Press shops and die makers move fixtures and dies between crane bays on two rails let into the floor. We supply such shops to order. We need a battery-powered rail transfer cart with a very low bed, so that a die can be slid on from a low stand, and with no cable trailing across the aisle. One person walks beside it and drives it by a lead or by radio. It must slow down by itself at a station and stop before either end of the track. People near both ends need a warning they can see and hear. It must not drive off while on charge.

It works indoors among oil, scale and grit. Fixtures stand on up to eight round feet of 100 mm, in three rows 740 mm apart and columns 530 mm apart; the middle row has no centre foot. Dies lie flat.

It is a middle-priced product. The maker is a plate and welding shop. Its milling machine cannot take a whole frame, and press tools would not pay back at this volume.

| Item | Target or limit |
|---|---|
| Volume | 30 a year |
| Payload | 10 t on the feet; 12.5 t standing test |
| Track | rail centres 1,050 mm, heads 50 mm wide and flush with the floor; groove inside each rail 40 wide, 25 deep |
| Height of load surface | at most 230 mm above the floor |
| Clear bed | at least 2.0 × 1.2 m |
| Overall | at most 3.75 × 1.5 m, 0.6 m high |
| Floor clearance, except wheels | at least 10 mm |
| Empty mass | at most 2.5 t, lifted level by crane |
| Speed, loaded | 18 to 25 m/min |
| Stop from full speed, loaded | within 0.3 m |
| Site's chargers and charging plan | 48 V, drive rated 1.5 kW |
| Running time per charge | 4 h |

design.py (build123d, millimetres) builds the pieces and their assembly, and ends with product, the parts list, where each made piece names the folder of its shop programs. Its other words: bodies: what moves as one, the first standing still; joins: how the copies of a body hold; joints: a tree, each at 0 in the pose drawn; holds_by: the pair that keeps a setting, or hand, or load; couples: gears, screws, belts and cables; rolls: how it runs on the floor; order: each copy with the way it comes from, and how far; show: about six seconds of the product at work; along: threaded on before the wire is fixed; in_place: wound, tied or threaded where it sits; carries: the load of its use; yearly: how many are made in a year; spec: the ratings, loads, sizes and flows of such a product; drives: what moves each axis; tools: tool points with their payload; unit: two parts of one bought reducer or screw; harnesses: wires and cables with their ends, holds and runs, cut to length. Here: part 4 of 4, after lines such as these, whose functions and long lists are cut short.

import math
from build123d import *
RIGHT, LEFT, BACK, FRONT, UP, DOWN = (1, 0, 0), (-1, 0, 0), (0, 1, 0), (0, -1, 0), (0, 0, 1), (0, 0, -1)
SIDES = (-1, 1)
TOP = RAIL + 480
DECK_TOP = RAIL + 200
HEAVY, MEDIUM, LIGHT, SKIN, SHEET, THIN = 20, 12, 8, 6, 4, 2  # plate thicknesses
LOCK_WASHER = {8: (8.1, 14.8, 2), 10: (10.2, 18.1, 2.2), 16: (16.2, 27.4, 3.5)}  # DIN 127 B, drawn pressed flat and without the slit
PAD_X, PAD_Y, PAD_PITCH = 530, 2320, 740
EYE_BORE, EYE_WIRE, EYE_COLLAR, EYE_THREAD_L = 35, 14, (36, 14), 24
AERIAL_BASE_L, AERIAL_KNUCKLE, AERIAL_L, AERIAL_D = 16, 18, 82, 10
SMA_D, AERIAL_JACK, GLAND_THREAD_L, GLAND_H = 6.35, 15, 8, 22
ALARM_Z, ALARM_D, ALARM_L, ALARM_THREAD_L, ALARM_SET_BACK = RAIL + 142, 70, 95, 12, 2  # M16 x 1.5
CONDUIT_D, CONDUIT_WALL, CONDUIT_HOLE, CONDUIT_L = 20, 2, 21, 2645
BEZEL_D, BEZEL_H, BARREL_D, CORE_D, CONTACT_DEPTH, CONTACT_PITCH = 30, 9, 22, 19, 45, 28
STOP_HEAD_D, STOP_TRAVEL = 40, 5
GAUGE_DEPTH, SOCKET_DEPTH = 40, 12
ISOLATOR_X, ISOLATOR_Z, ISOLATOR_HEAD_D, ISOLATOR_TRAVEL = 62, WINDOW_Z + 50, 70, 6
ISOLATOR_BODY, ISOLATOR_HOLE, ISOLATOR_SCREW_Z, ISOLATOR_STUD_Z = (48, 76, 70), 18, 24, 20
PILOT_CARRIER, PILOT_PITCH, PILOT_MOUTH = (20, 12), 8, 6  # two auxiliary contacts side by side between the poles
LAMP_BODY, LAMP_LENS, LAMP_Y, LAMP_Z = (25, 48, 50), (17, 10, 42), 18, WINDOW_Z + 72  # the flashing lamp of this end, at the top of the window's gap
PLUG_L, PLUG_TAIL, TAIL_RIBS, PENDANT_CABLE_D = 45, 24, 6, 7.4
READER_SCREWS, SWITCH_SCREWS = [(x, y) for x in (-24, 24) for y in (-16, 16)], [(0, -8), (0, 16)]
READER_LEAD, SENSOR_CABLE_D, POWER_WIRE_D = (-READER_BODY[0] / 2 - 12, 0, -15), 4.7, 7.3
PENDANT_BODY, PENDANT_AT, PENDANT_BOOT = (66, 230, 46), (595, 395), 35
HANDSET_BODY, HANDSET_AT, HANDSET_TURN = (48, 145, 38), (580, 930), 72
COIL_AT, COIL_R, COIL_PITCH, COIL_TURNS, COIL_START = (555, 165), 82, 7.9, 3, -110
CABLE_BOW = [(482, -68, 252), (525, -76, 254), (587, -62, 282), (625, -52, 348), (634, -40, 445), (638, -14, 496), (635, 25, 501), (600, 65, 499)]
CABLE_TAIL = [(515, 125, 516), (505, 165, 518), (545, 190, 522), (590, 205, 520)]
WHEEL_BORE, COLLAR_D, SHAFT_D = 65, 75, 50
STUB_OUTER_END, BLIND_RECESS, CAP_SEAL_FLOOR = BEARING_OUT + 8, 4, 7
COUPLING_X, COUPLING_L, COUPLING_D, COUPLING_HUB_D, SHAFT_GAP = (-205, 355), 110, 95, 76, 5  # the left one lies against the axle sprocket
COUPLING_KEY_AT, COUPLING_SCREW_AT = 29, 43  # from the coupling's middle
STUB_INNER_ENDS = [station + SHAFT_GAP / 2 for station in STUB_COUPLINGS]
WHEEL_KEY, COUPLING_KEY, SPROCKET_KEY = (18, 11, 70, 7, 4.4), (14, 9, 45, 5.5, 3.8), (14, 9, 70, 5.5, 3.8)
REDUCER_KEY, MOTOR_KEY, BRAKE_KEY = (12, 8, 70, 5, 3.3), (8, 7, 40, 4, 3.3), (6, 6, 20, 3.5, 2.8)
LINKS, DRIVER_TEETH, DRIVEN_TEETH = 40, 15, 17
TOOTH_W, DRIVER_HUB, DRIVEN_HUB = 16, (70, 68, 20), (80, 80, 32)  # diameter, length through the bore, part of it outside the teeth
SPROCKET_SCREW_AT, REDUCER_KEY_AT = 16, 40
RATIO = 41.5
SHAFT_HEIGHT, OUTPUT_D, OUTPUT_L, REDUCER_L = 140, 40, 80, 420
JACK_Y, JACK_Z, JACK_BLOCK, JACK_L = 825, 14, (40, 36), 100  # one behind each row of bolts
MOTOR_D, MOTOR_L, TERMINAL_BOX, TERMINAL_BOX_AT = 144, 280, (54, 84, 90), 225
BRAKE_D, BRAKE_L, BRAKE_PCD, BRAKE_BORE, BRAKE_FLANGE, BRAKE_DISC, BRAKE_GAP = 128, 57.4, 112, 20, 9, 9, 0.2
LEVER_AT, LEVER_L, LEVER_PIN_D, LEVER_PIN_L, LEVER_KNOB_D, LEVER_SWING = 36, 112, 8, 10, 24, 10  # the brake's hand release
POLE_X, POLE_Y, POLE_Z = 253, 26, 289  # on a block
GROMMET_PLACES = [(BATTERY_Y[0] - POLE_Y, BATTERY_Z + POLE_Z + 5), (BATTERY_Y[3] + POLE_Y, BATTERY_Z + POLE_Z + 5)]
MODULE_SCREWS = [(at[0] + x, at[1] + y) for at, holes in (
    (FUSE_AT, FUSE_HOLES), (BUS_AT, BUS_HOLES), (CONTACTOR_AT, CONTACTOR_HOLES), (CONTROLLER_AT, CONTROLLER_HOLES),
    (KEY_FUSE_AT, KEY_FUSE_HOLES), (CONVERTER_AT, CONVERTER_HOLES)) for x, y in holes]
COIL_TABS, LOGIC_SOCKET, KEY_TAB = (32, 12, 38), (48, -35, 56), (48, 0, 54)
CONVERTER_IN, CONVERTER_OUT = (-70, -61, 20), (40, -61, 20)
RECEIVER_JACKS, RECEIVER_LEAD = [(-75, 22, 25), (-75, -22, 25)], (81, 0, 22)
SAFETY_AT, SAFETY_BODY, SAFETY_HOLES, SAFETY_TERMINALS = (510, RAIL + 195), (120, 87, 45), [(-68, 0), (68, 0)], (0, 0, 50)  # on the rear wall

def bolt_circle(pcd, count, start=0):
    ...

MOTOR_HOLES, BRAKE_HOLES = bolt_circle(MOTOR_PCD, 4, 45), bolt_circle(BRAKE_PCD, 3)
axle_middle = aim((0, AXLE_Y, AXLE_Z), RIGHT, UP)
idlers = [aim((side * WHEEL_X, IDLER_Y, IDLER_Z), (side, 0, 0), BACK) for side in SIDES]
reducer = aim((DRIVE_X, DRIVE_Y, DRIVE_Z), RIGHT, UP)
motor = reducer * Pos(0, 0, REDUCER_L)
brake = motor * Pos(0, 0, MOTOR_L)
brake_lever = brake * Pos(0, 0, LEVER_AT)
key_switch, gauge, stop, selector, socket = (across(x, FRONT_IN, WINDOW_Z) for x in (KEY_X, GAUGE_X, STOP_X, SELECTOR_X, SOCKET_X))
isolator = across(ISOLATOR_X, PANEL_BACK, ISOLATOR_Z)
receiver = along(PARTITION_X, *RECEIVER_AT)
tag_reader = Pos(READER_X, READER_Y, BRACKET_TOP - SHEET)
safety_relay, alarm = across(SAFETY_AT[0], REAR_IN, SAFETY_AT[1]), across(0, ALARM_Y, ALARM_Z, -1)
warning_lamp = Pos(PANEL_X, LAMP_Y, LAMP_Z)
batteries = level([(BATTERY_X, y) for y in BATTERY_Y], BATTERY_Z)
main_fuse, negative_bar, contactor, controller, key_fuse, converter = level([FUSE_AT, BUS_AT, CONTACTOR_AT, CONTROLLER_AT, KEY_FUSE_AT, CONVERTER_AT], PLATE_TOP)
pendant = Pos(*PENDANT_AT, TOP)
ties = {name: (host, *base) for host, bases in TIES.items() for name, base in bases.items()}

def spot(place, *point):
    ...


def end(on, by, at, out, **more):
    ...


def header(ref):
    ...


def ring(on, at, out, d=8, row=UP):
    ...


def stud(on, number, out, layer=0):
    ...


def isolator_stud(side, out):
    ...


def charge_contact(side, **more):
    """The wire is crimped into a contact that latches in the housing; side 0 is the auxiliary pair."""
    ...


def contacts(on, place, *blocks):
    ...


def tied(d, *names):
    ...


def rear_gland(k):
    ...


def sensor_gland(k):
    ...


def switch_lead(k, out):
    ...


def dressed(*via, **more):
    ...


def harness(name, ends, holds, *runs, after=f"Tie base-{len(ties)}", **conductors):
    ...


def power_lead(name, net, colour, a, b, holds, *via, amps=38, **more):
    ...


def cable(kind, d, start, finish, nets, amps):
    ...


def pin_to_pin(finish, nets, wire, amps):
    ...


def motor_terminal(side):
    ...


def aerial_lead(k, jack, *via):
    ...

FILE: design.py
def coil_points():
    """The spare pendant cable lies on the lid: inward in the first layer, outward in the second."""
    points = []
    for k in range(COIL_TURNS * 24 - 1):
        turns, angle = k / 12, math.radians(COIL_START - 30 * k)
        r = COIL_R - COIL_PITCH * (COIL_TURNS - abs(turns - COIL_TURNS))
        lift = COIL_PITCH * min(1, max(0, 4 * (turns - COIL_TURNS) + 1))
        points.append((COIL_AT[0] + r * math.cos(angle), COIL_AT[1] + r * math.sin(angle), TOP + COIL_PITCH / 2 + lift))
    return points


# 48 V: four 12 V 165 Ah blocks, 50 A fuse, isolator, contactor, controller, motor; 38 A rated and 70 A for seconds, in 16 mm2.
#   The charge connector lies behind the fuse and before the isolator, and takes 25 A.
# 48 V keyed: 16 mm2 as far as the 5 A fuse, then 1 mm2 through the key switch to the gauge, the controller's key input and the converter; 2.5 A.
# 24 V: converter, 4 A, to relay board J1 and its 4 A fuse; keys, sensors and horn lie behind a further 1 A fuse. From the board: J2 stop button and selector,
#   J3 pendant, J4 receiver, J5 controller inputs and its brake contact, J6 contactor coil 0.5 A and mirror contact, J7 brake coil 1.25 A, J8 tag reader,
#   J9 reverse and J10 forward end switch, J11 auxiliary contacts of the charge connector and the box end's lamp, J12 the deck end's lamp and horn, J13 safety relay.
# Both lamps flash from the start key on, for as long as the contactor is in. The horn sounds from a travel key on, through the controller's 2 s start delay, to standstill.
# Stop channels A and B each run through the panel's button, the pendant's button, the receiver and the charge interlock. If either opens, or they touch,
#   the safety relay drops the contactor and the travel commands and lets the brake close. Both poles are insulated from the frame.
# Each end switch latches open as it passes its floor magnet, 0.8 m before the end of travel, and closes only when the cart backs over that magnet.
KEYS = ["START", "FWD", "REV", "SLOW"]
PANEL_NETS = ["A0", "A1", "B0", "B1", "CONTROL", "PENDANT", "CONTROL", "RADIO"]
PENDANT_NETS = ["A1", "B1", "A2", "B2", "PENDANT", "GND", *[f"P_{key}" for key in KEYS]]
RECEIVER_NETS = ["+24V", "GND", "A2", "A3", "B2", "B3", "RADIO", *[f"R_{key}" for key in KEYS]]
CONTROLLER_NETS = ["COMMON", "GO_FWD", "GO_REV", "GO_SLOW", "CONTROL", "RELEASE"]
CONTACTOR_NETS = ["RUN", "GND", "START", "RESET"]
PILOT_NETS, LAMP_NETS, ALARM_NETS = ["CONTROL", "CHARGING"], ["GND", "FLASH"], ["FLASH", "GND", "HORN"]
SAFETY_NETS = ["+24V", "GND", "+24V", "RUN", "COMMON", "ENABLED", "RESET", "A4", "B4", "A0", "B0"]  # terminals A1, A2, 13, 14, 23, 24, S34, S12, S22, S11, S21
harnesses = [
    power_lead("Battery plus", "BAT+", "red", ring("Battery-1", spot(batteries[0], POLE_X, -POLE_Y, POLE_Z), RIGHT), stud("Main fuse-1", 0, LEFT), tied(POWER_WIRE_D, "plus"),
               225, (-85, *GROMMET_PLACES[0]), (-40, *GROMMET_PLACES[0]), (-12, 108, 360), (-35, 137, 315), "plus", 255, (-48, 165, 175), (-35, 240, 130), (10, 260, 123), after="Battery link-1"),
    power_lead("Battery minus", "BAT-", "black", ring("Battery-4", spot(batteries[3], POLE_X, POLE_Y, POLE_Z), RIGHT), stud("Negative bar-1", 0, LEFT), tied(POWER_WIRE_D, "minus"),
               212, (-85, *GROMMET_PLACES[1]), (-40, *GROMMET_PLACES[1]), (-12, 455, 355), (-35, 438, 312), "minus", 194, (-48, 435, 170), (0, 435, 123), after="Battery link-1"),
    power_lead("Fuse to isolator", "FUSED", "red", stud("Main fuse-1", 1, FRONT), isolator_stud(-1, DOWN), {}, 204, (60, 145, 123), (62, 102, 170)),
    power_lead("Charge plus", "FUSED", "red", stud("Main fuse-1", 1, LEFT, 1), charge_contact(-1), {}, 185, (20, 200, 126), (-5, 170, 145), (15, 110, 184), amps=25),
    power_lead("Charge minus", "BAT-", "black", stud("Negative bar-1", 3, LEFT), charge_contact(1), {}, 336, (20, 345, 123), (-5, 310, 160), (10, 200, 210), (17, 110, 218), amps=25),
    power_lead("Isolator to contactor", "MAIN", "red", isolator_stud(1, RIGHT), stud("Contactor-1", 0, FRONT), {}, 233, (120, 100, 319), (165, 115, 260), (170, 155, 188)),
    power_lead("Controller plus", "B+", "red", stud("Contactor-1", 1, BACK), stud("Controller-1", 0, FRONT), {}, 116, (170, 265, 185), (187, 328, 151)),
    power_lead("Controller minus", "BAT-", "black", stud("Negative bar-1", 1, RIGHT), stud("Controller-1", 1, LEFT), {}, 111, (92, 405, 122), (155, 405, 151)),
    power_lead("Motor lead 1", "M1", "black", stud("Controller-1", 2, LEFT), motor_terminal(-1), {"gland": rear_gland(1)},
               410, (175, 442, 153), (135, 442, 230), (143, 445, 398), (145, 490, 445), (145, 525, 445), "gland", 226, (145, 590, 446), (145, 655, 449), (195, 697, 452)),
    power_lead("Motor lead 2", "M2", "black", stud("Controller-1", 3, BACK), motor_terminal(1), {"gland": rear_gland(2)},
               407, (260, 478, 153), (245, 485, 205), (210, 440, 300), (197, 445, 400), (195, 490, 445), (195, 525, 445), "gland", 152, (193, 585, 446), (187, 628, 449), (222, 657, 452)),
    power_lead("Key feed", "MAIN", "red", stud("Contactor-1", 0, RIGHT, 1), stud("Key fuse-1", 0, LEFT), {}, 112, (205, 198, 189), (238, 200, 122), amps=2.5),
    harness("Key loom", {"fuse": stud("Key fuse-1", 1, RIGHT), "switch": contacts("Key switch contacts-1", key_switch, 0),
                         "gauge": end("Gauge-1", "spade 6.3", spot(gauge, 0, 0, -GAUGE_DEPTH), BACK, row=RIGHT, pitch=20),
                         "converter": end("Converter-1", "ferrule", spot(converter, *CONVERTER_IN), FRONT, row=RIGHT, pitch=10),
                         "controller": end("Controller-1", "spade 6.3", spot(controller, *KEY_TAB), UP), "bar": stud("Negative bar-1", 2, RIGHT)},
            {**tied(6.2, "key", "keys front", "keys rear"), **tied(2.6, "negative")},
            dressed("keys front", 263, (340, 140, 104), (325, 115, 112), (220, 80, 130), (168, 38, 148), "key", cover="spiral"),
            dressed("key", 155, (165, 36, 205), (150, 80, 212), (125, 105, 235), (120, 92, 249), "switch"),
            dressed("key", 152, (165, 36, 205), (180, 80, 212), (203, 105, 235), (208, 92, 249), "gauge"),
            dressed("keys front", 150, (340, 200, 104), (340, 280, 104), "keys rear"), dressed("keys front", 61, (340, 182, 106), (340, 200, 119), "fuse"),
            dressed("keys rear", 174, (340, 345, 108), (330, 395, 170), (295, 400, 185), "controller"),
            dressed("keys rear", 114, (344, 338, 108), (385, 328, 115), (412, 330, 115), "converter"),
            dressed("keys rear", 229, (338, 294, 105), (315, 292, 103), (270, 326, 103), "negative", 98, (115, 332, 106), (98, 372, 120), "bar"),
            wires=[["KEY_IN", "fuse.1", "switch.1", "1 mm2 red", 2.5], ["KEYED", "switch.2", "gauge.1", "1 mm2 orange", 0.4], ["KEYED", "switch.2", "converter.1", "1 mm2 orange", 2.1],
                   ["KEYED", "gauge.1", "controller.1", "1 mm2 orange", 0.3], ["BAT-", "bar.1", "converter.2", "1 mm2 black", 2.2], ["BAT-", "converter.2", "gauge.2", "1 mm2 black", 0.1]]),
    harness("Board supply", {"a": end("Converter-1", "ferrule", spot(converter, *CONVERTER_OUT), FRONT, row=RIGHT, pitch=10), "b": header("J1")}, {},
            dressed("a", 175, (532, 334, 115), (610, 330, 114), (638, 310, 112), (625, 289, 111), "b", cover="twisted"),
            wires=[["VIN", "a.1", "b.1", "1 mm2 red", 2.8], ["GND", "a.2", "b.2", "1 mm2 blue", 2.8]]),
    harness("Panel loom", {"board": header("J2"), "button": contacts("Stop button contacts-1", stop, -10, 10), "selector": contacts("Selector contacts-1", selector, -10, 10)}, tied(6, "stop"),
            dressed("board", 259, (523, 145, 112), (480, 105, 120), (385, 50, 132), (365, 34, 152), "stop", cover="spiral"),
            dressed("stop", 156, (363, 36, 202), (320, 80, 212), (296, 98, 245), "button"), dressed("stop", 133, (366, 38, 200), (378, 85, 210), (384, 96, 245), "selector"),
            wires=[[net, f"board.{k + 1}", f"{('button', 'selector')[k // 4]}.{k % 4 + 1}", "0.5 mm2 yellow", 0.1] for k, net in enumerate(PANEL_NETS)]),
    harness("Socket loom", {"board": header("J3"), "socket": end("Pendant socket-1", "solder", spot(socket, 0, 0, -SHEET - SOCKET_DEPTH), BACK, pins={
        str(k): spot(socket, x, y, -SHEET - SOCKET_DEPTH) for k, (x, y) in enumerate(bolt_circle(12, 8) + bolt_circle(4, 2), 1)})}, {},
            dressed("board", 254, (562, 145, 112), (545, 115, 160), (485, 95, 235), (472, 65, 249), "socket", cover="sleeve"),
            wires=pin_to_pin("socket", PENDANT_NETS, "0.5 mm2 blue", 0.1)),
    harness("Receiver lead", {"receiver": end("Receiver-1", "lead", spot(receiver, *RECEIVER_LEAD), BACK), "board": header("J4")},
            tied(8, "radio top", "radio low", "radio edge", "radio near", "radio far"),
            ["receiver", 122, "radio top", 149, "radio low", 132, "radio edge", 136, "radio near", 145, "radio far", 109, "board"],
            cables=[cable("12x0.34 cable", 8, "receiver", "board", RECEIVER_NETS, 0.2)]),
    harness("Controller inputs", {"board": header("J5"), "plug": end("Controller-1", "Mini-Fit 2x3", spot(controller, *LOGIC_SOCKET), UP, row=RIGHT)}, {},
            dressed("board", 204, (365, 287, 113), (332, 308, 165), (295, 350, 200), (283, 365, 180), "plug", cover="sleeve"),
            wires=pin_to_pin("plug", CONTROLLER_NETS, "0.5 mm2 violet", 0.2)),
    harness("Contactor coil", {"board": header("J6"), "coil": end("Contactor-1", "spade 6.3", spot(contactor, *COIL_TABS), RIGHT, pins={
        str(k): spot(contactor * Pos(*COIL_TABS), 0, y, z) for k, (y, z) in enumerate(bolt_circle(18, 4, 45), 1)})}, {},
            dressed("board", 186, (365, 217, 113), (335, 225, 130), (270, 227, 134), "coil", cover="twisted"),
            wires=pin_to_pin("coil", CONTACTOR_NETS, "0.75 mm2 brown", 0.5)),
    harness("Safety loom", {"board": header("J13"), "relay": end("Safety relay-1", "ferrule", spot(safety_relay, *SAFETY_TERMINALS), FRONT, row=RIGHT, pitch=5)}, tied(8.5, "safety"),
            dressed("relay", 230, (510, 435, 210), (630, 415, 195), (644, 385, 190), "safety", 199, (644, 290, 190), (642, 240, 165), (640, 236, 113), "board", cover="spiral"),
            wires=pin_to_pin("relay", SAFETY_NETS, "0.5 mm2 orange", 1.9)),
    harness("Alarm lead", {"horn": end("Alarm-1", "lead", spot(alarm, 0, 0, -ALARM_THREAD_L), FRONT), "board": header("J12")},
            {"gland": sensor_gland(4), **tied(SENSOR_CABLE_D, "alarm near", "alarm mid", "alarm far")},
            {"via": ["horn", 2670, "gland"], "in": "Conduit-1"}, ["gland", 135, (0, 495, 160), (15, 492, 180), (40, 518, 190), "alarm far", 141, "alarm mid", 141, "alarm near"],
            dressed("alarm near", 287, (385, 515, 190), (415, 470, 190), (465, 375, 175), (470, 350, 125), "board"),
            cables=[cable("3x0.34 cable", SENSOR_CABLE_D, "horn", "board", ALARM_NETS, 0.15)]),
    harness("Pilot loom", {"pilot": charge_contact(0, row=RIGHT, pitch=PILOT_PITCH), "board": header("J11"),
                           "flasher": end("Warning lamp-1", "lead", spot(warning_lamp, -LAMP_BODY[0] / 2, LAMP_BODY[1], 0), BACK)},
            {**tied(4.8, "pilot near", "pilot far"), **tied(3.4, "lamp")},
            dressed("pilot", 204, (19, 88, 201), (36, 104, 190), (40, 120, 150), (46, 134, 110), (85, 152, 105), "pilot near", cover="twisted"),
            dressed("flasher", 166, (14, 90, 321), (-25, 85, 310), (-30, 35, 265), "lamp", 304, (-30, 32, 185), (-30, 110, 125), (-5, 134, 108), (45, 146, 104), (85, 152, 105), "pilot near", cover="twisted"),
            dressed("pilot near", 150, "pilot far", 184, (300, 152, 105), (340, 152, 120), (420, 155, 118), "board", cover="twisted"),
            wires=[[net, f"board.{k + 1}", f"{('pilot', 'flasher')[k // 2]}.{k % 2 + 1}", "0.5 mm2 white", 0.07] for k, net in enumerate(PILOT_NETS + LAMP_NETS)]),
    harness("Brake lead", {"board": header("J7"), "coil": end("Brake body-1", "lead", spot(brake, -25, 25, BRAKE_L), RIGHT)},
            {**tied(POWER_WIRE_D, "brake low", "brake high"), "gland": rear_gland(3)},
            ["board", 146, (632, 272, 135), (632, 278, 185), "brake low", 146, "brake high", 210, "gland", 190, (538, 600, 330), (490, 652, 330), "coil"],
            cables=[cable("2x1.5 cable", POWER_WIRE_D, "board", "coil", ["BRAKE", "GND"], 1.25)]),
    harness("Reader lead", {"reader": end("Tag reader-1", "lead", spot(tag_reader, *READER_LEAD), LEFT), "board": header("J8")},
            {"gland": sensor_gland(1), **tied(SENSOR_CABLE_D, "reader near", "reader mid", "reader far")},
            ["reader", 96, "gland", 142, "reader near", 126, "reader mid", 126, "reader far", 135, "board"],
            cables=[cable("3x0.34 orange cable", SENSOR_CABLE_D, "reader", "board", ["CONTROL", "GND", "TAG"], 0.1)]),
    harness("End switch lead", {"switch": switch_lead(1, BACK), "board": header("J9")},
            {"gland": sensor_gland(2), **tied(SENSOR_CABLE_D, "switch near", "switch far")}, ["switch", 43, "gland", 138, "switch near", 146, "switch far", 140, "board"],
            cables=[cable("2x0.34 cable", SENSOR_CABLE_D, "switch", "board", ["REV", "REV_OK"], 0.1)]),
    harness("Forward switch lead", {"switch": switch_lead(2, FRONT), "board": header("J10")}, {"gland": sensor_gland(3)},
            ["switch", 45, "gland"], dressed("gland", 275, (400, 490, 93), (400, 486, 150), (425, 410, 160), (445, 358, 150), (445, 350, 112), "board"),
            cables=[cable("2x0.34 cable", SENSOR_CABLE_D, "switch", "board", ["FWD", "FWD_OK"], 0.1)]),
    aerial_lead(1, RECEIVER_JACKS[0], 110), aerial_lead(2, RECEIVER_JACKS[1], 150),
    harness("Pendant cable", {"plug": end("Pendant socket-1", "M23 10", spot(socket, 0, 0, PLUG_L + PLUG_TAIL - SHEET), FRONT, drawn="Pendant plug-1"),
                              "pendant": end("Pendant boot-1", "lead", spot(pendant, 0, -PENDANT_BODY[1] / 2 - PENDANT_BOOT, PENDANT_BODY[2] / 2), FRONT)}, {},
            ["plug", 3280, *CABLE_BOW, *coil_points(), *CABLE_TAIL, "pendant"], after="Pendant plug-1",
            cables=[cable("10x0.34 black cable", PENDANT_CABLE_D, "plug", "pendant", PENDANT_NETS, 0.1)]),
]


# ---------------------------------------------------------------- product

YELLOW, ORANGE, BLACK, GREY_BLACK = "#fbcf05 paint", "#f58a05 paint", "#222224 paint", "#47474c paint"
S235, C45, WHEEL_STEEL = "mild steel S235", "steel C45", "alloy steel 42CrMo4"
STEEL_DENSITY = 0.00785


def made(material, finish, *names):
    return {name: {"folder": name.lower().replace(" ", "_"), "material": material, "finish": finish} for name in names}


def standard(what, *names, **more):
    return {name: {"bought": what, **more} for name in names}


def unit(what, *parts):
    """The parts of one bought unit: name, material, finish, grams and threads."""
    return {name: {"bought": what, "material": material, "finish": finish, "grams": grams, **({"threads": threads} if threads else {})}
            for name, material, finish, grams, *threads in parts}


def male(d, pitch, z0, z1):
    return {"male": True, "d": d, "pitch": pitch, "from": [0, 0, z0], "to": [0, 0, z1]}


def female(d, pitch, z0, z1, places=((0, 0),)):
    return [{"male": False, "d": d, "pitch": pitch, "from": [x, y, z0], "to": [x, y, z1]} for x, y in places]


def over_key(key, bore, hub_d, z):
    return {"male": False, "d": 8, "pitch": 1.25, "from": [hub_d / 2, 0, z], "to": [bore / 2 + key[4], 0, z]}


def parallel_key(name, key):
    width, height, length = key[:3]
    return unit(f"round-ended shaft key {width} x {height} x {length} to DIN 6885 A", (name, C45, "bright steel", round(width * height * (length - 0.215 * width) * STEEL_DENSITY)))


def lock_washers(size, *names):
    bore, d, thickness = LOCK_WASHER[size]
    return standard(f"spring lock washer M{size}, DIN 127 B, {bore} x {d} x {thickness}", *names, material="spring steel", finish="zinc steel",
                    grams=round(math.pi / 4 * (d * d - bore * bore) * thickness * STEEL_DENSITY, 1))


def copies(name, *numbers):
    """copies("Pad", 8) are the first eight; copies("Pad", 3, 4) the third to the fourth."""
    first, last = numbers if len(numbers) == 2 else (1, numbers[0])
    return [f"{name}-{k}" for k in range(first, last + 1)]


def joined(how, ones, others):
    return [[one, other, how] for one in ones for other in others]


def paired(how, ones, others):
    return [[one, other, how] for one, other in zip(ones, others)]


def put(names, way, travel):
    return {"put": [names] if isinstance(names, str) else names, "from": way, "travel": travel}


def lead(names, *moves):
    """The moves go from its place outward."""
    return {"put": [names] if isinstance(names, str) else names, "path": moves}


def group(name, first, *steps):
    return {"group": name, "steps": [{"put": [first] if isinstance(first, str) else first}, *steps]}


def idler_steps(n, out, inward):
    aside, steps = [], []
    for k, way, against in ((2 * n - 1, out, inward), (2 * n, inward, out)):
        aside += [group(f"sleeve {k}", f"Seal sleeve-{k}", put(f"Sleeve O-ring-{k}", way, 15)),
                  group(f"idler cover {k}", f"Idler cover-{k}", put(f"Idler seal-{k}", against, 15), put(f"@sleeve {k}", against, 30))]
        steps += [put([f"Idler bearing outer ring-{k}", f"Idler bearing inner ring-{k}"], way, 40), put(f"@idler cover {k}", way, 20),
                  *[put(copies(piece, 3 * k - 2, 3 * k), way, 30) for piece in ("Idler cover washer", "Idler cover screw")]]
    return [*aside, group(f"idler {n}", f"Idler wheel-{n}", *steps), put(f"@idler {n}", DOWN, 200), put(f"Idler axle-{n}", out, 260),
            lead(f"Keeper plate-{n}", [0, 15, 0], [100 * out[0], 0, 0]), *[put(copies(piece, 2 * n - 1, 2 * n), out, 100) for piece in ("Keeper washer", "Keeper bolt")],
            put(f"Grease nipple-{n + 4}", out, 70)]


def wheelset_steps(n, axle, out, inward):
    aside = [group(f"spacer {n}", f"Wheel spacer-{n}", put(f"Spacer O-ring-{n}", out, 15)), group(f"cap {n}", f"Seal cap-{n}", put(f"Cap seal-{n}", out, 15))]
    steps = [put(f"Wheel key-{n}", UP, 30), put(f"Drive wheel-{n}", out, 200), put(f"@spacer {n}", out, 110)]
    for k, way, travel, closures in ((2 * n - 1, out, STUB_OUTER_END, [f"Axle circlip-{n}", f"Blind cap-{n}"]), (2 * n, inward, -STUB_INNER_ENDS[n - 1], [f"@cap {n}"])):
        aside.append(group(f"housing {k}", f"Bearing housing-{k}", put(f"Housing seal-{k}", way, 50)))
        steps += [put(names, way, travel) for names in (f"@housing {k}", [f"Axle bearing outer ring-{k}", f"Axle bearing inner ring-{k}"], *closures,
                                                        copies("Cap washer", 4 * k - 3, 4 * k), copies("Cap bolt", 4 * k - 3, 4 * k))]
    sprocket = [put("Sprocket key-1", UP, 110), put("Axle sprocket-1", inward, 150)] if axle == "Sprocket axle-1" else []
    return [*aside, group(f"wheelset {n}", axle, *steps, *sprocket, put(f"Coupling key-{n}", UP, 110))]


SWITCH_BARREL, SWITCH_NUT = male(BARREL_D, 1.5, -SHEET, -16), female(BARREL_D, 1.5, -SHEET, -17)
AERIAL_BUSH = {"male": False, "d": 6, "pitch": 1, "from": [0, HANDSET_BODY[1] / 2, HANDSET_BODY[2] / 2], "to": [0, HANDSET_BODY[1] / 2 - 9, HANDSET_BODY[2] / 2]}
BOOT_BUSH = {"male": False, "d": 16, "pitch": 1.5, "from": [0, -PENDANT_BODY[1] / 2, PENDANT_BODY[2] / 2], "to": [0, GLAND_THREAD_L + 2 - PENDANT_BODY[1] / 2, PENDANT_BODY[2] / 2]}
LEFT_WEBS, RIGHT_WEBS, INNER_WEBS, OUTER_WEBS = ["Beam web-1", "Beam web-3"], ["Beam web-2", "Beam web-4"], copies("Beam web", 2), copies("Beam web", 3, 4)
AXLES, CROSS_WALLS = ["Sprocket axle-1", "Stub axle-1"], ["Front wall-1", "Rear wall-1"]
AXLE_RATIO = RATIO * DRIVEN_TEETH / DRIVER_TEETH
MOTOR_TORQUE, MOTOR_RPM, EFFICIENCY, CURRENT_LIMIT = 9.55, 1500, 0.91, 1.8  # the controller limits the current to 1.8 times the rated 38 A
PAYLOAD_KG = 10000

product = {
    "name": "Battery rail transfer cart, 10 t, low deck",
    "yearly": 30,
    "pieces": {
        **made(S235, YELLOW, "Deck plate", "Chain guard"),
        **made(S235, "#c4b2a6 paint", "Pad"),
        **made(S235, BLACK, "Beam web", "Beam flange", "Diaphragm", "Cross channel", "Outrigger", "Side sill", "Wheel bearer", "Idler cheek", "End beam", "Bulkhead",
               "Drive plate", "Step gusset", "Jack block", "Side girder", "Hatch ledge", "Clamp bar", "Conduit", "Alarm plate", "Guard back",
               "Chain pan", "Upper panel", "Lower panel"),
        **made(S235, ORANGE, "Box floor", "Rear wall", "Front wall", "Side wall", "Partition", "Partition cap", "Box rim", "Battery tray", "Clamp lug"),
        **made(S235, GREY_BLACK, "Lid", "Girder flange"),
        **made(S235, "#333336 paint", "Hatch", "Control panel"),
        **made(S235, "#8496bd paint", "Reader bracket"),
        **made(S235, "zinc steel", "Switch bracket", "Keeper plate", "Nut bar"),
        **made(S235, "blackened steel", "Seal cap", "Blind cap", "Idler cover"),
        **made(C45, "steel", "Sprocket axle", "Stub axle", "Cross shaft", "Idler axle", "Wheel spacer", "Seal sleeve"),
        **made(WHEEL_STEEL, "steel", "Drive wheel", "Idler wheel"),
        **made("ductile iron", BLACK, "Bearing housing"),
        **made("galvanised steel DX51D", "zinc steel", "Mounting plate"),
        **made("copper", "tin", "Battery link"),
        **made("rubber NBR", "#4a4442 rubber", "Pad centre"),
        **made("foam", "black rubber", "Clamp pad", "Battery spacer", "Partition gasket"),  # closed-cell EPDM
        **made("rubber NBR", "#1f9488 rubber", "Cable strap"),
        **made("FR4", "green", "Relay board"),
        **made("PP", "#f7f4f0 plastic", "Cover sheet"),

        **standard("ISO10642 M6x12", "Cover screw", finish="blackened steel"),
        **standard("ISO4017 M8x16", "Pole bolt", "Guard bolt"),
        **standard("ISO4017 M8x20", "Idler cover screw", "Cap bolt"),
        **standard("ISO4017 M8x25", "Clamp bolt"),
        **standard("ISO4017 M10x25", "Keeper bolt"),
        **standard("ISO4017 M16x70", "Reducer bolt"),
        **standard("ISO4017 M12x100", "Jack screw"),
        **standard("ISO4017 M16x45", "Housing bolt"),
        **standard("ISO4762 M6x12", "Plate screw"),
        **standard("ISO4762 M6x70", "Brake screw"),
        **standard("ISO4762 M10x25", "Motor screw"),
        **standard("ISO4026 M8x10", "Set screw"),
        **standard("ISO7045 M3x6", "Board screw"),
        **standard("ISO7045 M4x8", "Module screw", "Receiver screw"),
        **standard("ISO7045 M4x10", "Isolator screw", "Strap screw", "Bracket screw", "Sensor screw", "Relay screw"),
        **standard("ISO7045 M4x30", "Connector screw", "Lamp screw"),
        **standard("ISO7040 M6", "Panel nut"),
        **standard("ISO4032 M12", "Jack nut"),
        **unit("clamping washer 6.4 x 24 x 4", ("Panel washer", "steel", "zinc steel", 13)),
        **lock_washers(8, "Idler cover washer", "Cap washer", "Clamp washer", "Pole washer", "Guard washer"),
        **lock_washers(10, "Keeper washer"), **lock_washers(16, "Housing washer", "Reducer washer"),
        **unit("slotted spring pin ISO 8752 10 x 45, heavy duty, 70 kN in double shear", ("Housing dowel", "spring steel", "oiled spring steel", 16.5)),
        **standard("shaft circlip DIN 471 60 x 2, groove 57 x 2.15", "Axle circlip", material="spring steel", finish="blackened spring steel", grams=13.3, flexible=True),
        **unit("swivel eye bolt M16, grade 10, 1500 kg in any direction", ("Lifting eye", "steel", "red paint", 300, male(16, 2, 0, -EYE_THREAD_L))),
        **unit("weld screw M6, head 14 x 2.2", ("Panel stud", S235, "steel", 5, male(6, 1, 2.2, 16))),
        **unit("brass spacer post M6 x 15 with stud", ("Plate standoff", "brass", "brass", 11, male(6, 1, 0, -10), *female(6, 1, 15, 5))),
        **unit("brass spacer post M3 x 10 with stud", ("Board standoff", "brass", "brass", 2, male(3, 0.5, 0, -6), *female(3, 0.5, 10, 4))),
        **unit("grease nipple M10 x 1, DIN 71412 A, straight", ("Grease nipple", "steel", "zinc steel", 7, male(10, 1, 0, -5.5))),
        **parallel_key("Wheel key", WHEEL_KEY), **parallel_key("Coupling key", COUPLING_KEY), **parallel_key("Sprocket key", SPROCKET_KEY),
        **parallel_key("Reducer key", REDUCER_KEY), **parallel_key("Motor key", MOTOR_KEY), **parallel_key("Brake key", BRAKE_KEY),

        **unit("spherical roller bearing 22212 W33, 60 x 110 x 28",
               ("Axle bearing outer ring", "bearing steel 100Cr6", "ground steel", 420), ("Axle bearing inner ring", "bearing steel 100Cr6", "ground steel", 730)),
        **unit("spherical roller bearing 22210 C3 W33, 50 x 90 x 23",
               ("Idler bearing outer ring", "bearing steel 100Cr6", "ground steel", 230), ("Idler bearing inner ring", "bearing steel 100Cr6", "ground steel", 400)),
        **standard("ORING 50x2", "Sleeve O-ring"), **standard("ORING 60x2", "Spacer O-ring"),
        **unit("rotary shaft seal 75 x 95 x 10, type A, nbr", ("Housing seal", "rubber NBR", "black rubber", 56)),
        **unit("rotary shaft seal 60 x 80 x 8, type A, nbr", ("Cap seal", "rubber NBR", "black rubber", 39), ("Idler seal", "rubber NBR", "black rubber", 39)),
        **unit("flex-rigid gear coupling for a floating shaft, one rigid and one crowned hub, 850 N m, bores 50 keyed",
               ("Coupling", C45, "blackened steel", 2350, over_key(COUPLING_KEY, SHAFT_D, COUPLING_HUB_D, COUPLING_SCREW_AT)),
               ("Coupling hub", C45, "blackened steel", 1100, over_key(COUPLING_KEY, SHAFT_D, COUPLING_HUB_D, -COUPLING_SCREW_AT))),

        **unit("sprocket 16B-1, 15 teeth, hub on both sides, bore 40, keyway 12",
               ("Drive sprocket", C45, "blackened steel", 2200, over_key(REDUCER_KEY, OUTPUT_D, DRIVER_HUB[0], SPROCKET_SCREW_AT))),
        **unit("sprocket 16B-1, 17 teeth, hub on both sides, bore 50, keyway 14",
               ("Axle sprocket", C45, "blackened steel", 2950, over_key(SPROCKET_KEY, SHAFT_D, DRIVEN_HUB[0], SPROCKET_SCREW_AT))),
        **unit(f"roller chain 16B-1, simplex, {LINKS} pitches", ("Chain", "steel", "grey steel", 2750)),
        **unit(f"helical gear reducer {RATIO}:1, 820 N m, shaft 40 x 80 on reinforced bearings for 16 kN at its middle, foot mounted, IEC 90 B5 input",
               ("Reducer case", "cast iron", "#3f4a55 paint", 27000, *female(10, 1.5, REDUCER_L, REDUCER_L - 16, MOTOR_HOLES)),
               ("Reducer output", "steel", "steel", 9000), ("Reducer input", "steel", "steel", 2800)),
        **unit("permanent-magnet DC motor 48 V 1.5 kW 1500 rpm, totally enclosed IP55, IEC 90 B5, rear shaft",
               ("Motor stator", "steel", "#3f4a55 paint", 16000, *female(6, 1, MOTOR_L, MOTOR_L - 16, BRAKE_HOLES)), ("Motor rotor", "steel", "steel", 9500)),
        **unit("spring-applied motor brake 16 N m, coil 24 V 30 W, keyed hub, self-returning hand release",
               ("Brake body", S235, "zinc steel", 3200), ("Brake rotor", "steel", "blackened steel", 255), ("Brake lever", S235, "zinc steel", 190)),

        **unit("sealed lead-acid battery 12 V 165 Ah, front terminals M8, with terminal cover", ("Terminal cover", "ABS", "black plastic", 22),
               ("Battery", "ABS", "grey plastic", 49000, *female(8, 1.25, POLE_Z, POLE_Z - 16, [(POLE_X, side * POLE_Y) for side in SIDES]))),
        **unit("fuse holder with 50 A 80 V slow fuse, studs M8, with cover", ("Main fuse", "PBT-GF30", "black plastic", 180), ("Fuse cover", "PC", "clear", 28)),
        **unit("bus bar 150 A on an insulated base, 4 studs M8, with cover", ("Negative bar", "PBT-GF30", "black plastic", 220), ("Bar cover", "PC", "clear", 25)),
        **unit("DC contactor 48 V 100 A, coil 24 V 12 W, mirror contact", ("Contactor", "PBT-GF30", "dark grey plastic", 450)),
        # Its brake contact closes once the motor has current, and opens at standstill and on any fault
        **unit("reversing DC motor controller 48 V, 70 A limit, 2 s start delay, ramps, regenerative braking, neutral start and brake contact", ("Controller", "aluminium", "aluminium", 1400)),
        **unit("safety relay 24 V 2.5 W, two channels with cross-fault detection, monitored start, 2 force-guided outputs 6 A", ("Safety relay", "PA6", "yellow plastic", 300)),
        **unit("sounder beacon 24 V 3 W, 105 dB, light and horn switched apart, M16 stem, with 4 m lead",
               ("Alarm", "ABS", "black plastic", 160, male(16, 1.5, 0, -ALARM_THREAD_L)), ("Alarm lens", "PC", "clear red", 30)),
        **unit("flashing LED warning lamp 24 V 1.5 W, red behind a smoked lens, with lead",
               ("Warning lamp", "ABS", "black plastic", 55), ("Warning lens", "PC", "clear dark grey", 4)),
        **unit("blade fuse holder with 5 A 80 V fuse, studs M6", ("Key fuse", "PA6", "black plastic", 45)),
        **unit("enclosed DC-DC converter 48 V to 24 V 100 W", ("Converter", "aluminium", "aluminium", 650)),
        # Its stop relays open on the handset's stop button in either mode, and on loss of the link while radio is selected
        **unit("radio remote control receiver 24 V, 4 key relays and 2 monitored stop relays, two aerials", ("Receiver", "PA6-GF30", "yellow plastic", 450)),
        **unit("battery isolator switch 80 V 125 A, mushroom knob, push off and pull on",
               ("Isolator body", "PBT-GF30", "black plastic", 420, *female(4, 0.7, 0, -10, [(0, side * ISOLATOR_SCREW_Z) for side in SIDES])), ("Isolator knob", "PA6", "#d0202a plastic", 70)),
        **unit("key switch for a 22 mm hole, metal bezel, 1 NO, two keys", ("Key switch head", "zinc", "chrome", 25, SWITCH_BARREL),
               ("Key switch lock", "zinc", "chrome", 30), ("Key switch contacts", "PA6", "grey plastic", 22, *SWITCH_NUT)),
        **unit("latching emergency stop button for a 22 mm hole, metal bezel, 40 mm head, 2 NC", ("Stop button body", "zinc", "chrome", 25, SWITCH_BARREL),
               ("Stop button head", "PA6", "#e0343c plastic", 14), ("Stop button contacts", "PA6", "grey plastic", 32, *SWITCH_NUT)),
        **unit("selector switch for a 22 mm hole, metal bezel, 1 NO + 1 NC", ("Selector head", "zinc", "chrome", 25, SWITCH_BARREL),
               ("Selector handle", "PA6", "black plastic", 6), ("Selector contacts", "PA6", "grey plastic", 32, *SWITCH_NUT)),
        **unit("battery charge gauge 48 V, 52 mm", ("Gauge", "ABS", "black plastic", 60, male(52, 1.5, -SHEET, -20)),
               ("Gauge lamp", "PC", "#8fd35a plastic", 1), ("Gauge ring", "ABS", "black plastic", 8, *female(52, 1.5, 0, -10))),
        **unit("GX20 panel socket, 10 pins, rear flange",
               ("Pendant socket", "zinc", "nickel", 19, male(20, 1, 0, 13)), ("Socket nut", "brass", "nickel", 2.4, *female(20, 1, 0, 2))),
        **unit("GX20 cable plug, 10 contacts", ("Pendant plug", "zinc", "nickel", 41, *female(20, 1, 6.5, 13))),
        **unit("two-pole battery connector SBE 80, grey, contacts for 16 mm2, with two auxiliary contacts", ("Charge connector", "PC", "#d5d0ca plastic", 140)),
        **unit("RFID tag reader 24 V, switching output, with lead", ("Tag reader", "PBT-GF30", "#1d2233 plastic", 160, *female(4, 0.7, 0, -10, READER_SCREWS))),
        **unit("bistable magnetic limit switch 24 V 1 A, 1 latching NC, with lead", ("End switch", "PBT-GF30", "black plastic", 50, *female(4, 0.7, 0, -10, SWITCH_SCREWS))),
        **unit("aerial base, SMA feed-through, M8", ("Aerial base", "brass", "black plastic", 12, male(8, 1.25, 0, -7), male(SMA_D, 0.706, AERIAL_BASE_L, AERIAL_BASE_L + 6))),
        **unit("SMA dust cap", ("Aerial cap", "PA6", "black plastic", 0.5, *female(SMA_D, 0.706, 0, 7))),
        **unit("folding whip aerial 2.4 GHz, SMA", ("Aerial", "ABS", "black plastic", 9, *female(SMA_D, 0.706, 0, 7))),
        **unit("cable gland M16 x 1.5, cable 5 to 10 mm, nylon, IP68", ("Motor gland", "PA6", "black plastic", 7, male(16, 1.5, 0, -GLAND_THREAD_L))),
        **unit("cable gland M12 x 1.5, cable 3 to 7 mm, nylon, IP68", ("Sensor gland", "PA6", "black plastic", 4, male(12, 1.5, 0, -GLAND_THREAD_L))),
        **unit("rubber grommet 20 x 8 for a 4 mm panel", ("Grommet", "rubber", "black rubber", 2.5)),
        **unit("self-adhesive cable tie base 20 x 20", ("Tie base", "PA6", "white plastic", 1.2)),
        **unit("pendant station, 4 changeover keys and stop button with 2 NC, with lead", ("Pendant", "ABS", "#e4474c plastic", 410, BOOT_BUSH),
               ("Pendant keys", "ABS", "#f0a9ab plastic", 14), ("Pendant boot", "PA6", "black plastic", 12, male(16, 1.5, 0, -GLAND_THREAD_L))),
        **unit("radio handset, 4 keys and stop button, with cells", ("Handset", "ABS", "#e86a68 plastic", 230, AERIAL_BUSH),
               ("Handset keys", "ABS", "#f0a9ab plastic", 5), ("Handset aerial", "ABS", "black plastic", 5, male(6, 1, 0, -7))),
    },
    "bodies": {
        "frame": ["Deck plate-1"],
        "drive axle": [*AXLES, "Cross shaft-1", *copies("Drive wheel", 2), *copies("Wheel key", 2), *copies("Wheel spacer", 2), *copies("Axle bearing inner ring", 4),
                       *copies("Coupling", 2), *copies("Coupling hub", 2), *copies("Coupling key", 4), *copies("Set screw", 5), *copies("Spacer O-ring", 2),
                       *copies("Axle circlip", 2), "Axle sprocket-1", "Sprocket key-1"],
        "reducer output": ["Reducer output-1", "Reducer key-1", "Drive sprocket-1", "Set screw-6"],
        "motor rotor": ["Motor rotor-1", "Motor key-1", "Reducer input-1", "Brake key-1", "Brake rotor-1"],
        **{name: [f"Idler wheel-{n}", *copies("Idler cover washer", 6 * n - 5, 6 * n), *copies("Idler cover screw", 6 * n - 5, 6 * n),
                  *[copy for piece in ("Idler bearing outer ring", "Idler cover", "Idler seal") for copy in copies(piece, 2 * n - 1, 2 * n)]]
           for n, name in ((1, "left idler"), (2, "right idler"))},
        "isolator": ["Isolator knob-1"], "key": ["Key switch lock-1"], "stop button": ["Stop button head-1"], "selector": ["Selector handle-1"], "brake release": ["Brake lever-1"],
    },
    "joins": [
        # MAG fillet welds, those of the battery room from outside; the panel studs are weld screws
        *joined("weld", ["Deck plate-1"], [*copies("Pad", 8), *copies("Beam web", 4), *copies("Cross channel", 6), *copies("Outrigger", 10),
                                           *copies("Side sill", 2), *copies("Wheel bearer", 2), *copies("Idler cheek", 4), "End beam-1", "Bulkhead-1"]),
        *joined("weld", LEFT_WEBS, ["Beam flange-1", *copies("Diaphragm", 6)]), *joined("weld", RIGHT_WEBS, ["Beam flange-2", *copies("Diaphragm", 7, 12)]),
        *joined("weld", INNER_WEBS, copies("Cross channel", 6)),
        *joined("weld", ["Beam web-3", "Side sill-1"], [*copies("Outrigger", 5), "Wheel bearer-1"]),
        *joined("weld", ["Beam web-4", "Side sill-2"], [*copies("Outrigger", 6, 10), "Wheel bearer-2"]),
        *joined("weld", ["Wheel bearer-1"], copies("Idler cheek", 2)), *joined("weld", ["Wheel bearer-2"], copies("Idler cheek", 3, 4)),
        *joined("weld", ["End beam-1"], [*copies("Idler cheek", 4), *copies("Beam web", 4), *copies("Beam flange", 2)]),
        *joined("weld", ["Drive plate-1", "Rear wall-1"], copies("Beam web", 4)),
        # The jack blocks take a 5 mm fillet at the front and both sides only, so that the thread stays clear and the lock nut seats
        *joined("weld", ["Drive plate-1"], ["Bulkhead-1", "Rear wall-1", *copies("Step gusset", 4), *copies("Jack block", 2)]),
        *joined("weld", ["Bulkhead-1"], [*copies("Step gusset", 4), *copies("Side girder", 2), *copies("Girder flange", 2)]),
        *joined("weld", ["Rear wall-1", "Drive plate-1"], copies("Side girder", 2)),
        *paired("weld", copies("Side girder", 2), copies("Girder flange", 2)), *paired("weld", copies("Side girder", 2), copies("Hatch ledge", 2)),
        *joined("weld", ["Box floor-1", "Box rim-1"], [*CROSS_WALLS, *copies("Side wall", 2)]),
        *joined("weld", CROSS_WALLS, [*copies("Side wall", 2), "Partition-1"]), *joined("weld", ["Box floor-1"], ["Partition-1", "Battery tray-1"]),
        *paired("weld", CROSS_WALLS, copies("Clamp lug", 2)), *joined("weld", ["Front wall-1"], copies("Panel stud", 6)),
        *joined("weld", ["Box rim-1"], ["Partition-1", "Partition cap-1"]), ["Partition cap-1", "Partition-1", "weld"],
        # The conduit is tacked; the alarm plate is welded on its front face and the guard's back on the reducer's side, so that alarm and guard seat
        *joined("weld", ["Conduit-1"], copies("Cross channel", 6)), ["Alarm plate-1", "Deck plate-1", "weld"], *joined("weld", ["Guard back-1"], ["Drive plate-1", "Step gusset-1"]),
        *paired("press", copies("Drive wheel", 2), AXLES),
        *[[f"Housing dowel-{k + 1}", f"Bearing housing-{k // 2 + 1}", "press"] for k in range(8)], *joined("press", copies("Housing dowel", 8), ["Drive plate-1"]),
        *joined("press", copies("Axle bearing inner ring", 2), AXLES[:1]), *joined("press", copies("Axle bearing inner ring", 3, 4), AXLES[1:]),
        *joined("press", copies("Idler bearing outer ring", 2), ["Idler wheel-1"]), *joined("press", copies("Idler bearing outer ring", 3, 4), ["Idler wheel-2"]),
        *paired("press", copies("Housing seal", 4), copies("Bearing housing", 4)), *paired("press", copies("Cap seal", 2), copies("Seal cap", 2)),
        *paired("press", copies("Idler seal", 4), copies("Idler cover", 4)),
        *joined("glue", copies("Pad centre", 8), ["Deck plate-1"]), ["Clamp pad-1", "Clamp bar-1", "glue"], ["Partition gasket-1", "Partition cap-1", "glue"],
        *[[f"Battery spacer-{k + 1}", f"Battery-{k // 2 + 1}", "glue"] for k in range(6)],
        *paired("glue", copies("Tie base", len(ties)), [host for host, *_ in ties.values()]),
        *paired("glue", ["Warning lens-1", "Alarm lens-1"], ["Warning lamp-1", "Alarm-1"]),  # both lamps come sealed
        *paired("glue", copies("Set screw", 6), ["Coupling hub-1", "Coupling-1", "Coupling hub-2", "Coupling-2", "Axle sprocket-1", "Drive sprocket-1"]),
        *joined("glue", copies("Motor screw", 4), ["Reducer case-1"]), *joined("glue", copies("Brake screw", 3), ["Motor stator-1"]),
        *joined("snap", copies("Grommet", 2), ["Partition-1"]),
        *paired("snap", [*copies("Terminal cover", 4), "Fuse cover-1", "Bar cover-1"], [*copies("Battery", 4), "Main fuse-1", "Negative bar-1"]),
        ["Cover sheet-1", "Hatch-1", "rests"], ["Handset-1", "Cover sheet-1", "rests"], ["Pendant-1", "Lid-1", "rests"], ["Aerial-2", "Lid-1", "rests"],
    ],
    "joints": [
        *[{"name": name, "type": "hinge", "on": "frame", "moves": name, "at": place.position, "axis": LEFT} for name, place in (
            ("drive axle", axle_middle), ("reducer output", reducer), ("motor rotor", motor), ("left idler", idlers[0]), ("right idler", idlers[1]))],
        # Each switch is held by a latch or detent inside it
        {"name": "isolator", "type": "slide", "on": "frame", "moves": "isolator", "at": isolator.position, "axis": BACK, "range": [0, ISOLATOR_TRAVEL],
         "holds_by": ["Isolator knob-1", "Isolator body-1"]},
        {"name": "stop button", "type": "slide", "on": "frame", "moves": "stop button", "at": stop.position, "axis": BACK, "range": [0, STOP_TRAVEL],
         "holds_by": ["Stop button head-1", "Stop button body-1"]},
        {"name": "key", "type": "hinge", "on": "frame", "moves": "key", "at": key_switch.position, "axis": FRONT, "range": [-90, 0],
         "holds_by": ["Key switch lock-1", "Key switch head-1"]},
        {"name": "selector", "type": "hinge", "on": "frame", "moves": "selector", "at": selector.position, "axis": FRONT, "range": [-90, 0],
         "holds_by": ["Selector handle-1", "Selector head-1"]},
        {"name": "brake release", "type": "hinge", "on": "frame", "moves": "brake release", "at": brake_lever.position, "axis": BACK, "range": [0, LEVER_SWING],
         "holds_by": ["Brake lever-1", "Brake body-1"]},
    ],
    "couples": [
        {"follows": "reducer output", "drive": "drive axle", "between": ["Drive sprocket-1", "Axle sprocket-1"], "belt": "Chain-1"},
        {"follows": "motor rotor", "drive": "reducer output", "ratio": RATIO, "between": ["Reducer input-1", "Reducer output-1"], "unit": True},
    ],
    "drives": [{"joint": "drive axle", "by": ["Motor stator-1", "Motor rotor-1"], "rated": round(MOTOR_TORQUE * AXLE_RATIO * EFFICIENCY),
                "peak": round(MOTOR_TORQUE * AXLE_RATIO * EFFICIENCY * CURRENT_LIMIT), "speed": round(6 * MOTOR_RPM / AXLE_RATIO), "brake": True}],
    "rolls": {"along": BACK, "wheels": [["drive axle", "Drive wheel-1"], ["drive axle", "Drive wheel-2"], ["left idler", "Idler wheel-1"], ["right idler", "Idler wheel-2"]],
              "driven_by": "drive axle"},
    "tools": [{"on": "Deck plate-1", "at": [0, PAD_Y, DECK_TOP], "payload_kg": PAYLOAD_KG}],
    "carries": [{"on": copies("Pad", 8), "newtons": round(9.81 * PAYLOAD_KG)}],
    "harnesses": harnesses,
    "order": [
        # The frame is welded on the deck plate, then painted
        {"put": ["Deck plate-1"]},
        put(INNER_WEBS, DOWN, 150), put(copies("Cross channel", 6), DOWN, 150), put(copies("Diaphragm", 12), DOWN, 150), put(OUTER_WEBS, DOWN, 150),
        put(copies("Outrigger", 10), DOWN, 150), put(copies("Wheel bearer", 2), DOWN, 150), put(copies("Idler cheek", 4), DOWN, 150),
        put(copies("Side sill", 2), DOWN, 150), put(copies("Beam flange", 2), DOWN, 60), put("Conduit-1", BACK, CONDUIT_L), put("Alarm plate-1", DOWN, 150),
        put("End beam-1", BACK, 60), put(copies("Pad", 8), UP, 30),
        put("Bulkhead-1", UP, 60), put("Drive plate-1", UP, 320), put("Rear wall-1", FRONT, 60), put(copies("Jack block", 2), UP, 300), put(copies("Step gusset", 4), UP, 300),
        put("Guard back-1", UP, 300), put(copies("Side girder", 2), UP, 200), put(copies("Hatch ledge", 2), UP, 80), put(copies("Girder flange", 2), UP, 30),
        put("Box floor-1", DOWN, 60), put("Battery tray-1", UP, 450), put("Partition-1", UP, 450), put("Front wall-1", FRONT, 60),
        put(copies("Panel stud", 6), BACK, 40), put(copies("Clamp lug", 2), UP, 120), put(copies("Side wall", 2), UP, 450), put("Box rim-1", UP, 30),
        put("Partition cap-1", UP, 30), put([*copies("Pad centre", 8), "Partition gasket-1"], UP, 30),
        put("Switch bracket-2", DOWN, 60), lead(copies("Bracket screw", 5, 6), [0, 100, 0], [0, 0, -60]), put("End switch-2", DOWN, 60), put(copies("Sensor screw", 7, 8), UP, 400),
        # Drive, through the open top of the bay
        group("motor", ["Motor stator-1", "Motor rotor-1"], put(["Motor key-1", "Brake key-1"], UP, 130), put(["Brake body-1", "Brake rotor-1", "Brake lever-1"], RIGHT, 50),
              put(copies("Brake screw", 3), RIGHT, 80)),
        group("gear motor", ["Reducer case-1", "Reducer output-1", "Reducer input-1"], put("@motor", RIGHT, 70), put(copies("Motor screw", 4), RIGHT, 40),
              put("Reducer key-1", UP, 120)),
        lead("@gear motor", [90, 0, 0], [0, 0, 300]), put(copies("Reducer washer", 4), UP, 350), lead(copies("Nut bar", 2), [20, 0, 0], [0, 0, -200]),
        put(copies("Reducer bolt", 4), UP, 350),
        # Running gear, from below; the drive axle goes up on its bolts alone, is aligned within their clearance, and is pinned last
        *idler_steps(1, LEFT, RIGHT), *idler_steps(2, RIGHT, LEFT),
        *wheelset_steps(1, AXLES[0], LEFT, RIGHT), *wheelset_steps(2, AXLES[1], RIGHT, LEFT),
        group("drive axle", "Cross shaft-1", put(copies("Coupling key", 3, 4), UP, 20), put(["Coupling-1", "Coupling hub-1"], LEFT, 70), put(["Coupling-2", "Coupling hub-2"], RIGHT, 70),
              put("@wheelset 1", LEFT, 70), put("@wheelset 2", RIGHT, 70), put(copies("Set screw", 5), UP, 100)),
        put("@drive axle", DOWN, 220), put(copies("Housing washer", 8), DOWN, 180), put(copies("Housing bolt", 8), DOWN, 220), put(copies("Housing dowel", 8), DOWN, 220),
        put(["Grease nipple-1", "Grease nipple-4"], BACK, 20), put(copies("Grease nipple", 2, 3), FRONT, 20),
        # The chain is closed, tensioned and covered from above
        lead("Drive sprocket-1", [-90, 0, 0], [0, 0, 220]), put("Set screw-6", UP, 130),
        {"put": ["Chain-1"], "in_place": "opened"},
        *[step for n in (1, 2) for step in (group(f"jack {n}", f"Jack screw-{n}", put(f"Jack nut-{n}", FRONT, JACK_L)), put(f"@jack {n}", BACK, 80))],
        *[put(names, UP, 300) for names in ("Chain guard-1", copies("Guard washer", 2), copies("Guard bolt", 2), copies("Lifting eye", 2))],
        # Its pan goes on from below
        put("Chain pan-1", DOWN, 150),
        *[lead(copies(piece, n, n + 1), [aside, 0, 0], [0, 0, -200]) for n, aside in ((3, -20), (5, 20)) for piece in ("Guard washer", "Guard bolt")],
        # Electrics
        lead("Grommet-1", [30, 0, 0], [0, 30, 0], [0, 0, 150]), lead("Grommet-2", [30, 0, 0], [0, -30, 0], [0, 0, 150]),
        put(copies("Motor gland", 3), BACK, 20), lead(copies("Sensor gland", 2), [0, 60, 0], [0, 0, 450]), lead(copies("Sensor gland", 3, 4), [0, -60, 0], [0, 0, 450]),
        put(["Alarm-1", "Alarm lens-1"], BACK, 120),
        put(copies("Aerial base", 2), FRONT, 40), put(["Aerial-1", "Aerial cap-1"], FRONT, 20),
        put(["Reader bracket-1", "Switch bracket-1"], FRONT, 30), put(copies("Bracket screw", 4), FRONT, 100),
        put(["Tag reader-1", "End switch-1"], FRONT, 80), put(copies("Sensor screw", 6), UP, 20),
        lead("Receiver-1", [20, 0, 0], [0, 0, 150]), lead(copies("Receiver screw", 4), [70, 0, 0], [0, 0, 150]),
        *[lead(names, [0, -80, 0], [0, 0, 350]) for names in ("Safety relay-1", copies("Relay screw", 2))],
        group("panel", "Control panel-1",
              put("Isolator body-1", BACK, 70), put(copies("Isolator screw", 2), FRONT, 20), put("Isolator knob-1", FRONT, 40),
              put(["Key switch head-1", "Key switch lock-1"], FRONT, 30), put("Key switch contacts-1", BACK, 30),
              put(["Gauge-1", "Gauge lamp-1"], FRONT, 50), put("Gauge ring-1", BACK, 50),
              put(["Stop button body-1", "Stop button head-1"], FRONT, 30), put("Stop button contacts-1", BACK, 30),
              put(["Selector head-1", "Selector handle-1"], FRONT, 30), put("Selector contacts-1", BACK, 30),
              put("Pendant socket-1", BACK, 30), put("Socket nut-1", FRONT, 20),
              put(["Charge connector-1", "Cable strap-1"], LEFT, 20), put(["Warning lamp-1", "Warning lens-1"], LEFT, 20),
              put([*copies("Connector screw", 2), *copies("Lamp screw", 2), "Strap screw-1"], LEFT, 40)),
        *[lead(names, [0, 120, 0], [0, 0, 400]) for names in ("@panel", copies("Panel washer", 6), copies("Panel nut", 6))],
        group("mounting plate", "Mounting plate-1",
              put(["Main fuse-1", "Negative bar-1", "Contactor-1", "Controller-1", "Key fuse-1", "Converter-1"], UP, 20), put(copies("Module screw", len(MODULE_SCREWS)), UP, 120),
              put(copies("Board standoff", 6), UP, 120), put("Relay board-1", UP, 120), put(copies("Board screw", 6), UP, 120)),
        put(copies("Plate standoff", 6), UP, 450), put("@mounting plate", UP, 450), put(copies("Plate screw", 6), UP, 450),
        *[lead(f"Tie base-{k}", Vector(face) * 110, [0, 0, 350]) for k, (_, _, face, _) in enumerate(ties.values(), 1)],
        # The battery goes in and is connected last
        *[step for n in (1, 2, 3) for step in (group(f"block {n}", f"Battery-{n}", put(copies("Battery spacer", 2 * n - 1, 2 * n), BACK, 20)), put(f"@block {n}", UP, 450))],
        put("Battery-4", UP, 450),
        group("clamp", "Clamp bar-1", put("Clamp pad-1", DOWN, 20)), put("@clamp", UP, 120), put(copies("Clamp washer", 2), UP, 120), put(copies("Clamp bolt", 2), UP, 120),
        put(copies("Battery link", 3), UP, 150), put(copies("Pole washer", 8), UP, 170), put(copies("Pole bolt", 8), UP, 170),
        put(copies("Terminal cover", 4), UP, 170), put(["Fuse cover-1", "Bar cover-1"], UP, 400),
        put(["Lid-1", "Hatch-1"], UP, 30), put(copies("Cover screw", 12), UP, 30),
        *[put(names, way, 60) for n, way, first in ((1, LEFT, 7), (2, RIGHT, 14))
          for names in ([f"Upper panel-{n}", f"Lower panel-{n}"], copies("Guard washer", first, first + 6), copies("Guard bolt", first, first + 6))],
        put(["Cover sheet-1", "Aerial-2"], UP, 20), put(["Handset-1", "Handset keys-1", "Handset aerial-1"], UP, 30),
        put(["Pendant-1", "Pendant keys-1", "Pendant boot-1"], UP, 70), put("Pendant plug-1", FRONT, 100),
    ],
    "show": [
        {"move": {"key": -90, "selector": -90}, "seconds": 0.4},
        {"move": {"drive axle": 480}, "seconds": 2.8},
        {"move": {"drive axle": 0}, "seconds": 2.8},
        {"move": {"stop button": STOP_TRAVEL, "key": 0, "selector": 0}, "seconds": 0.4},
    ],
    "spec": {"grams": 2000000, "volts": 48, "watts": 1500, "run_hours": 4},
}
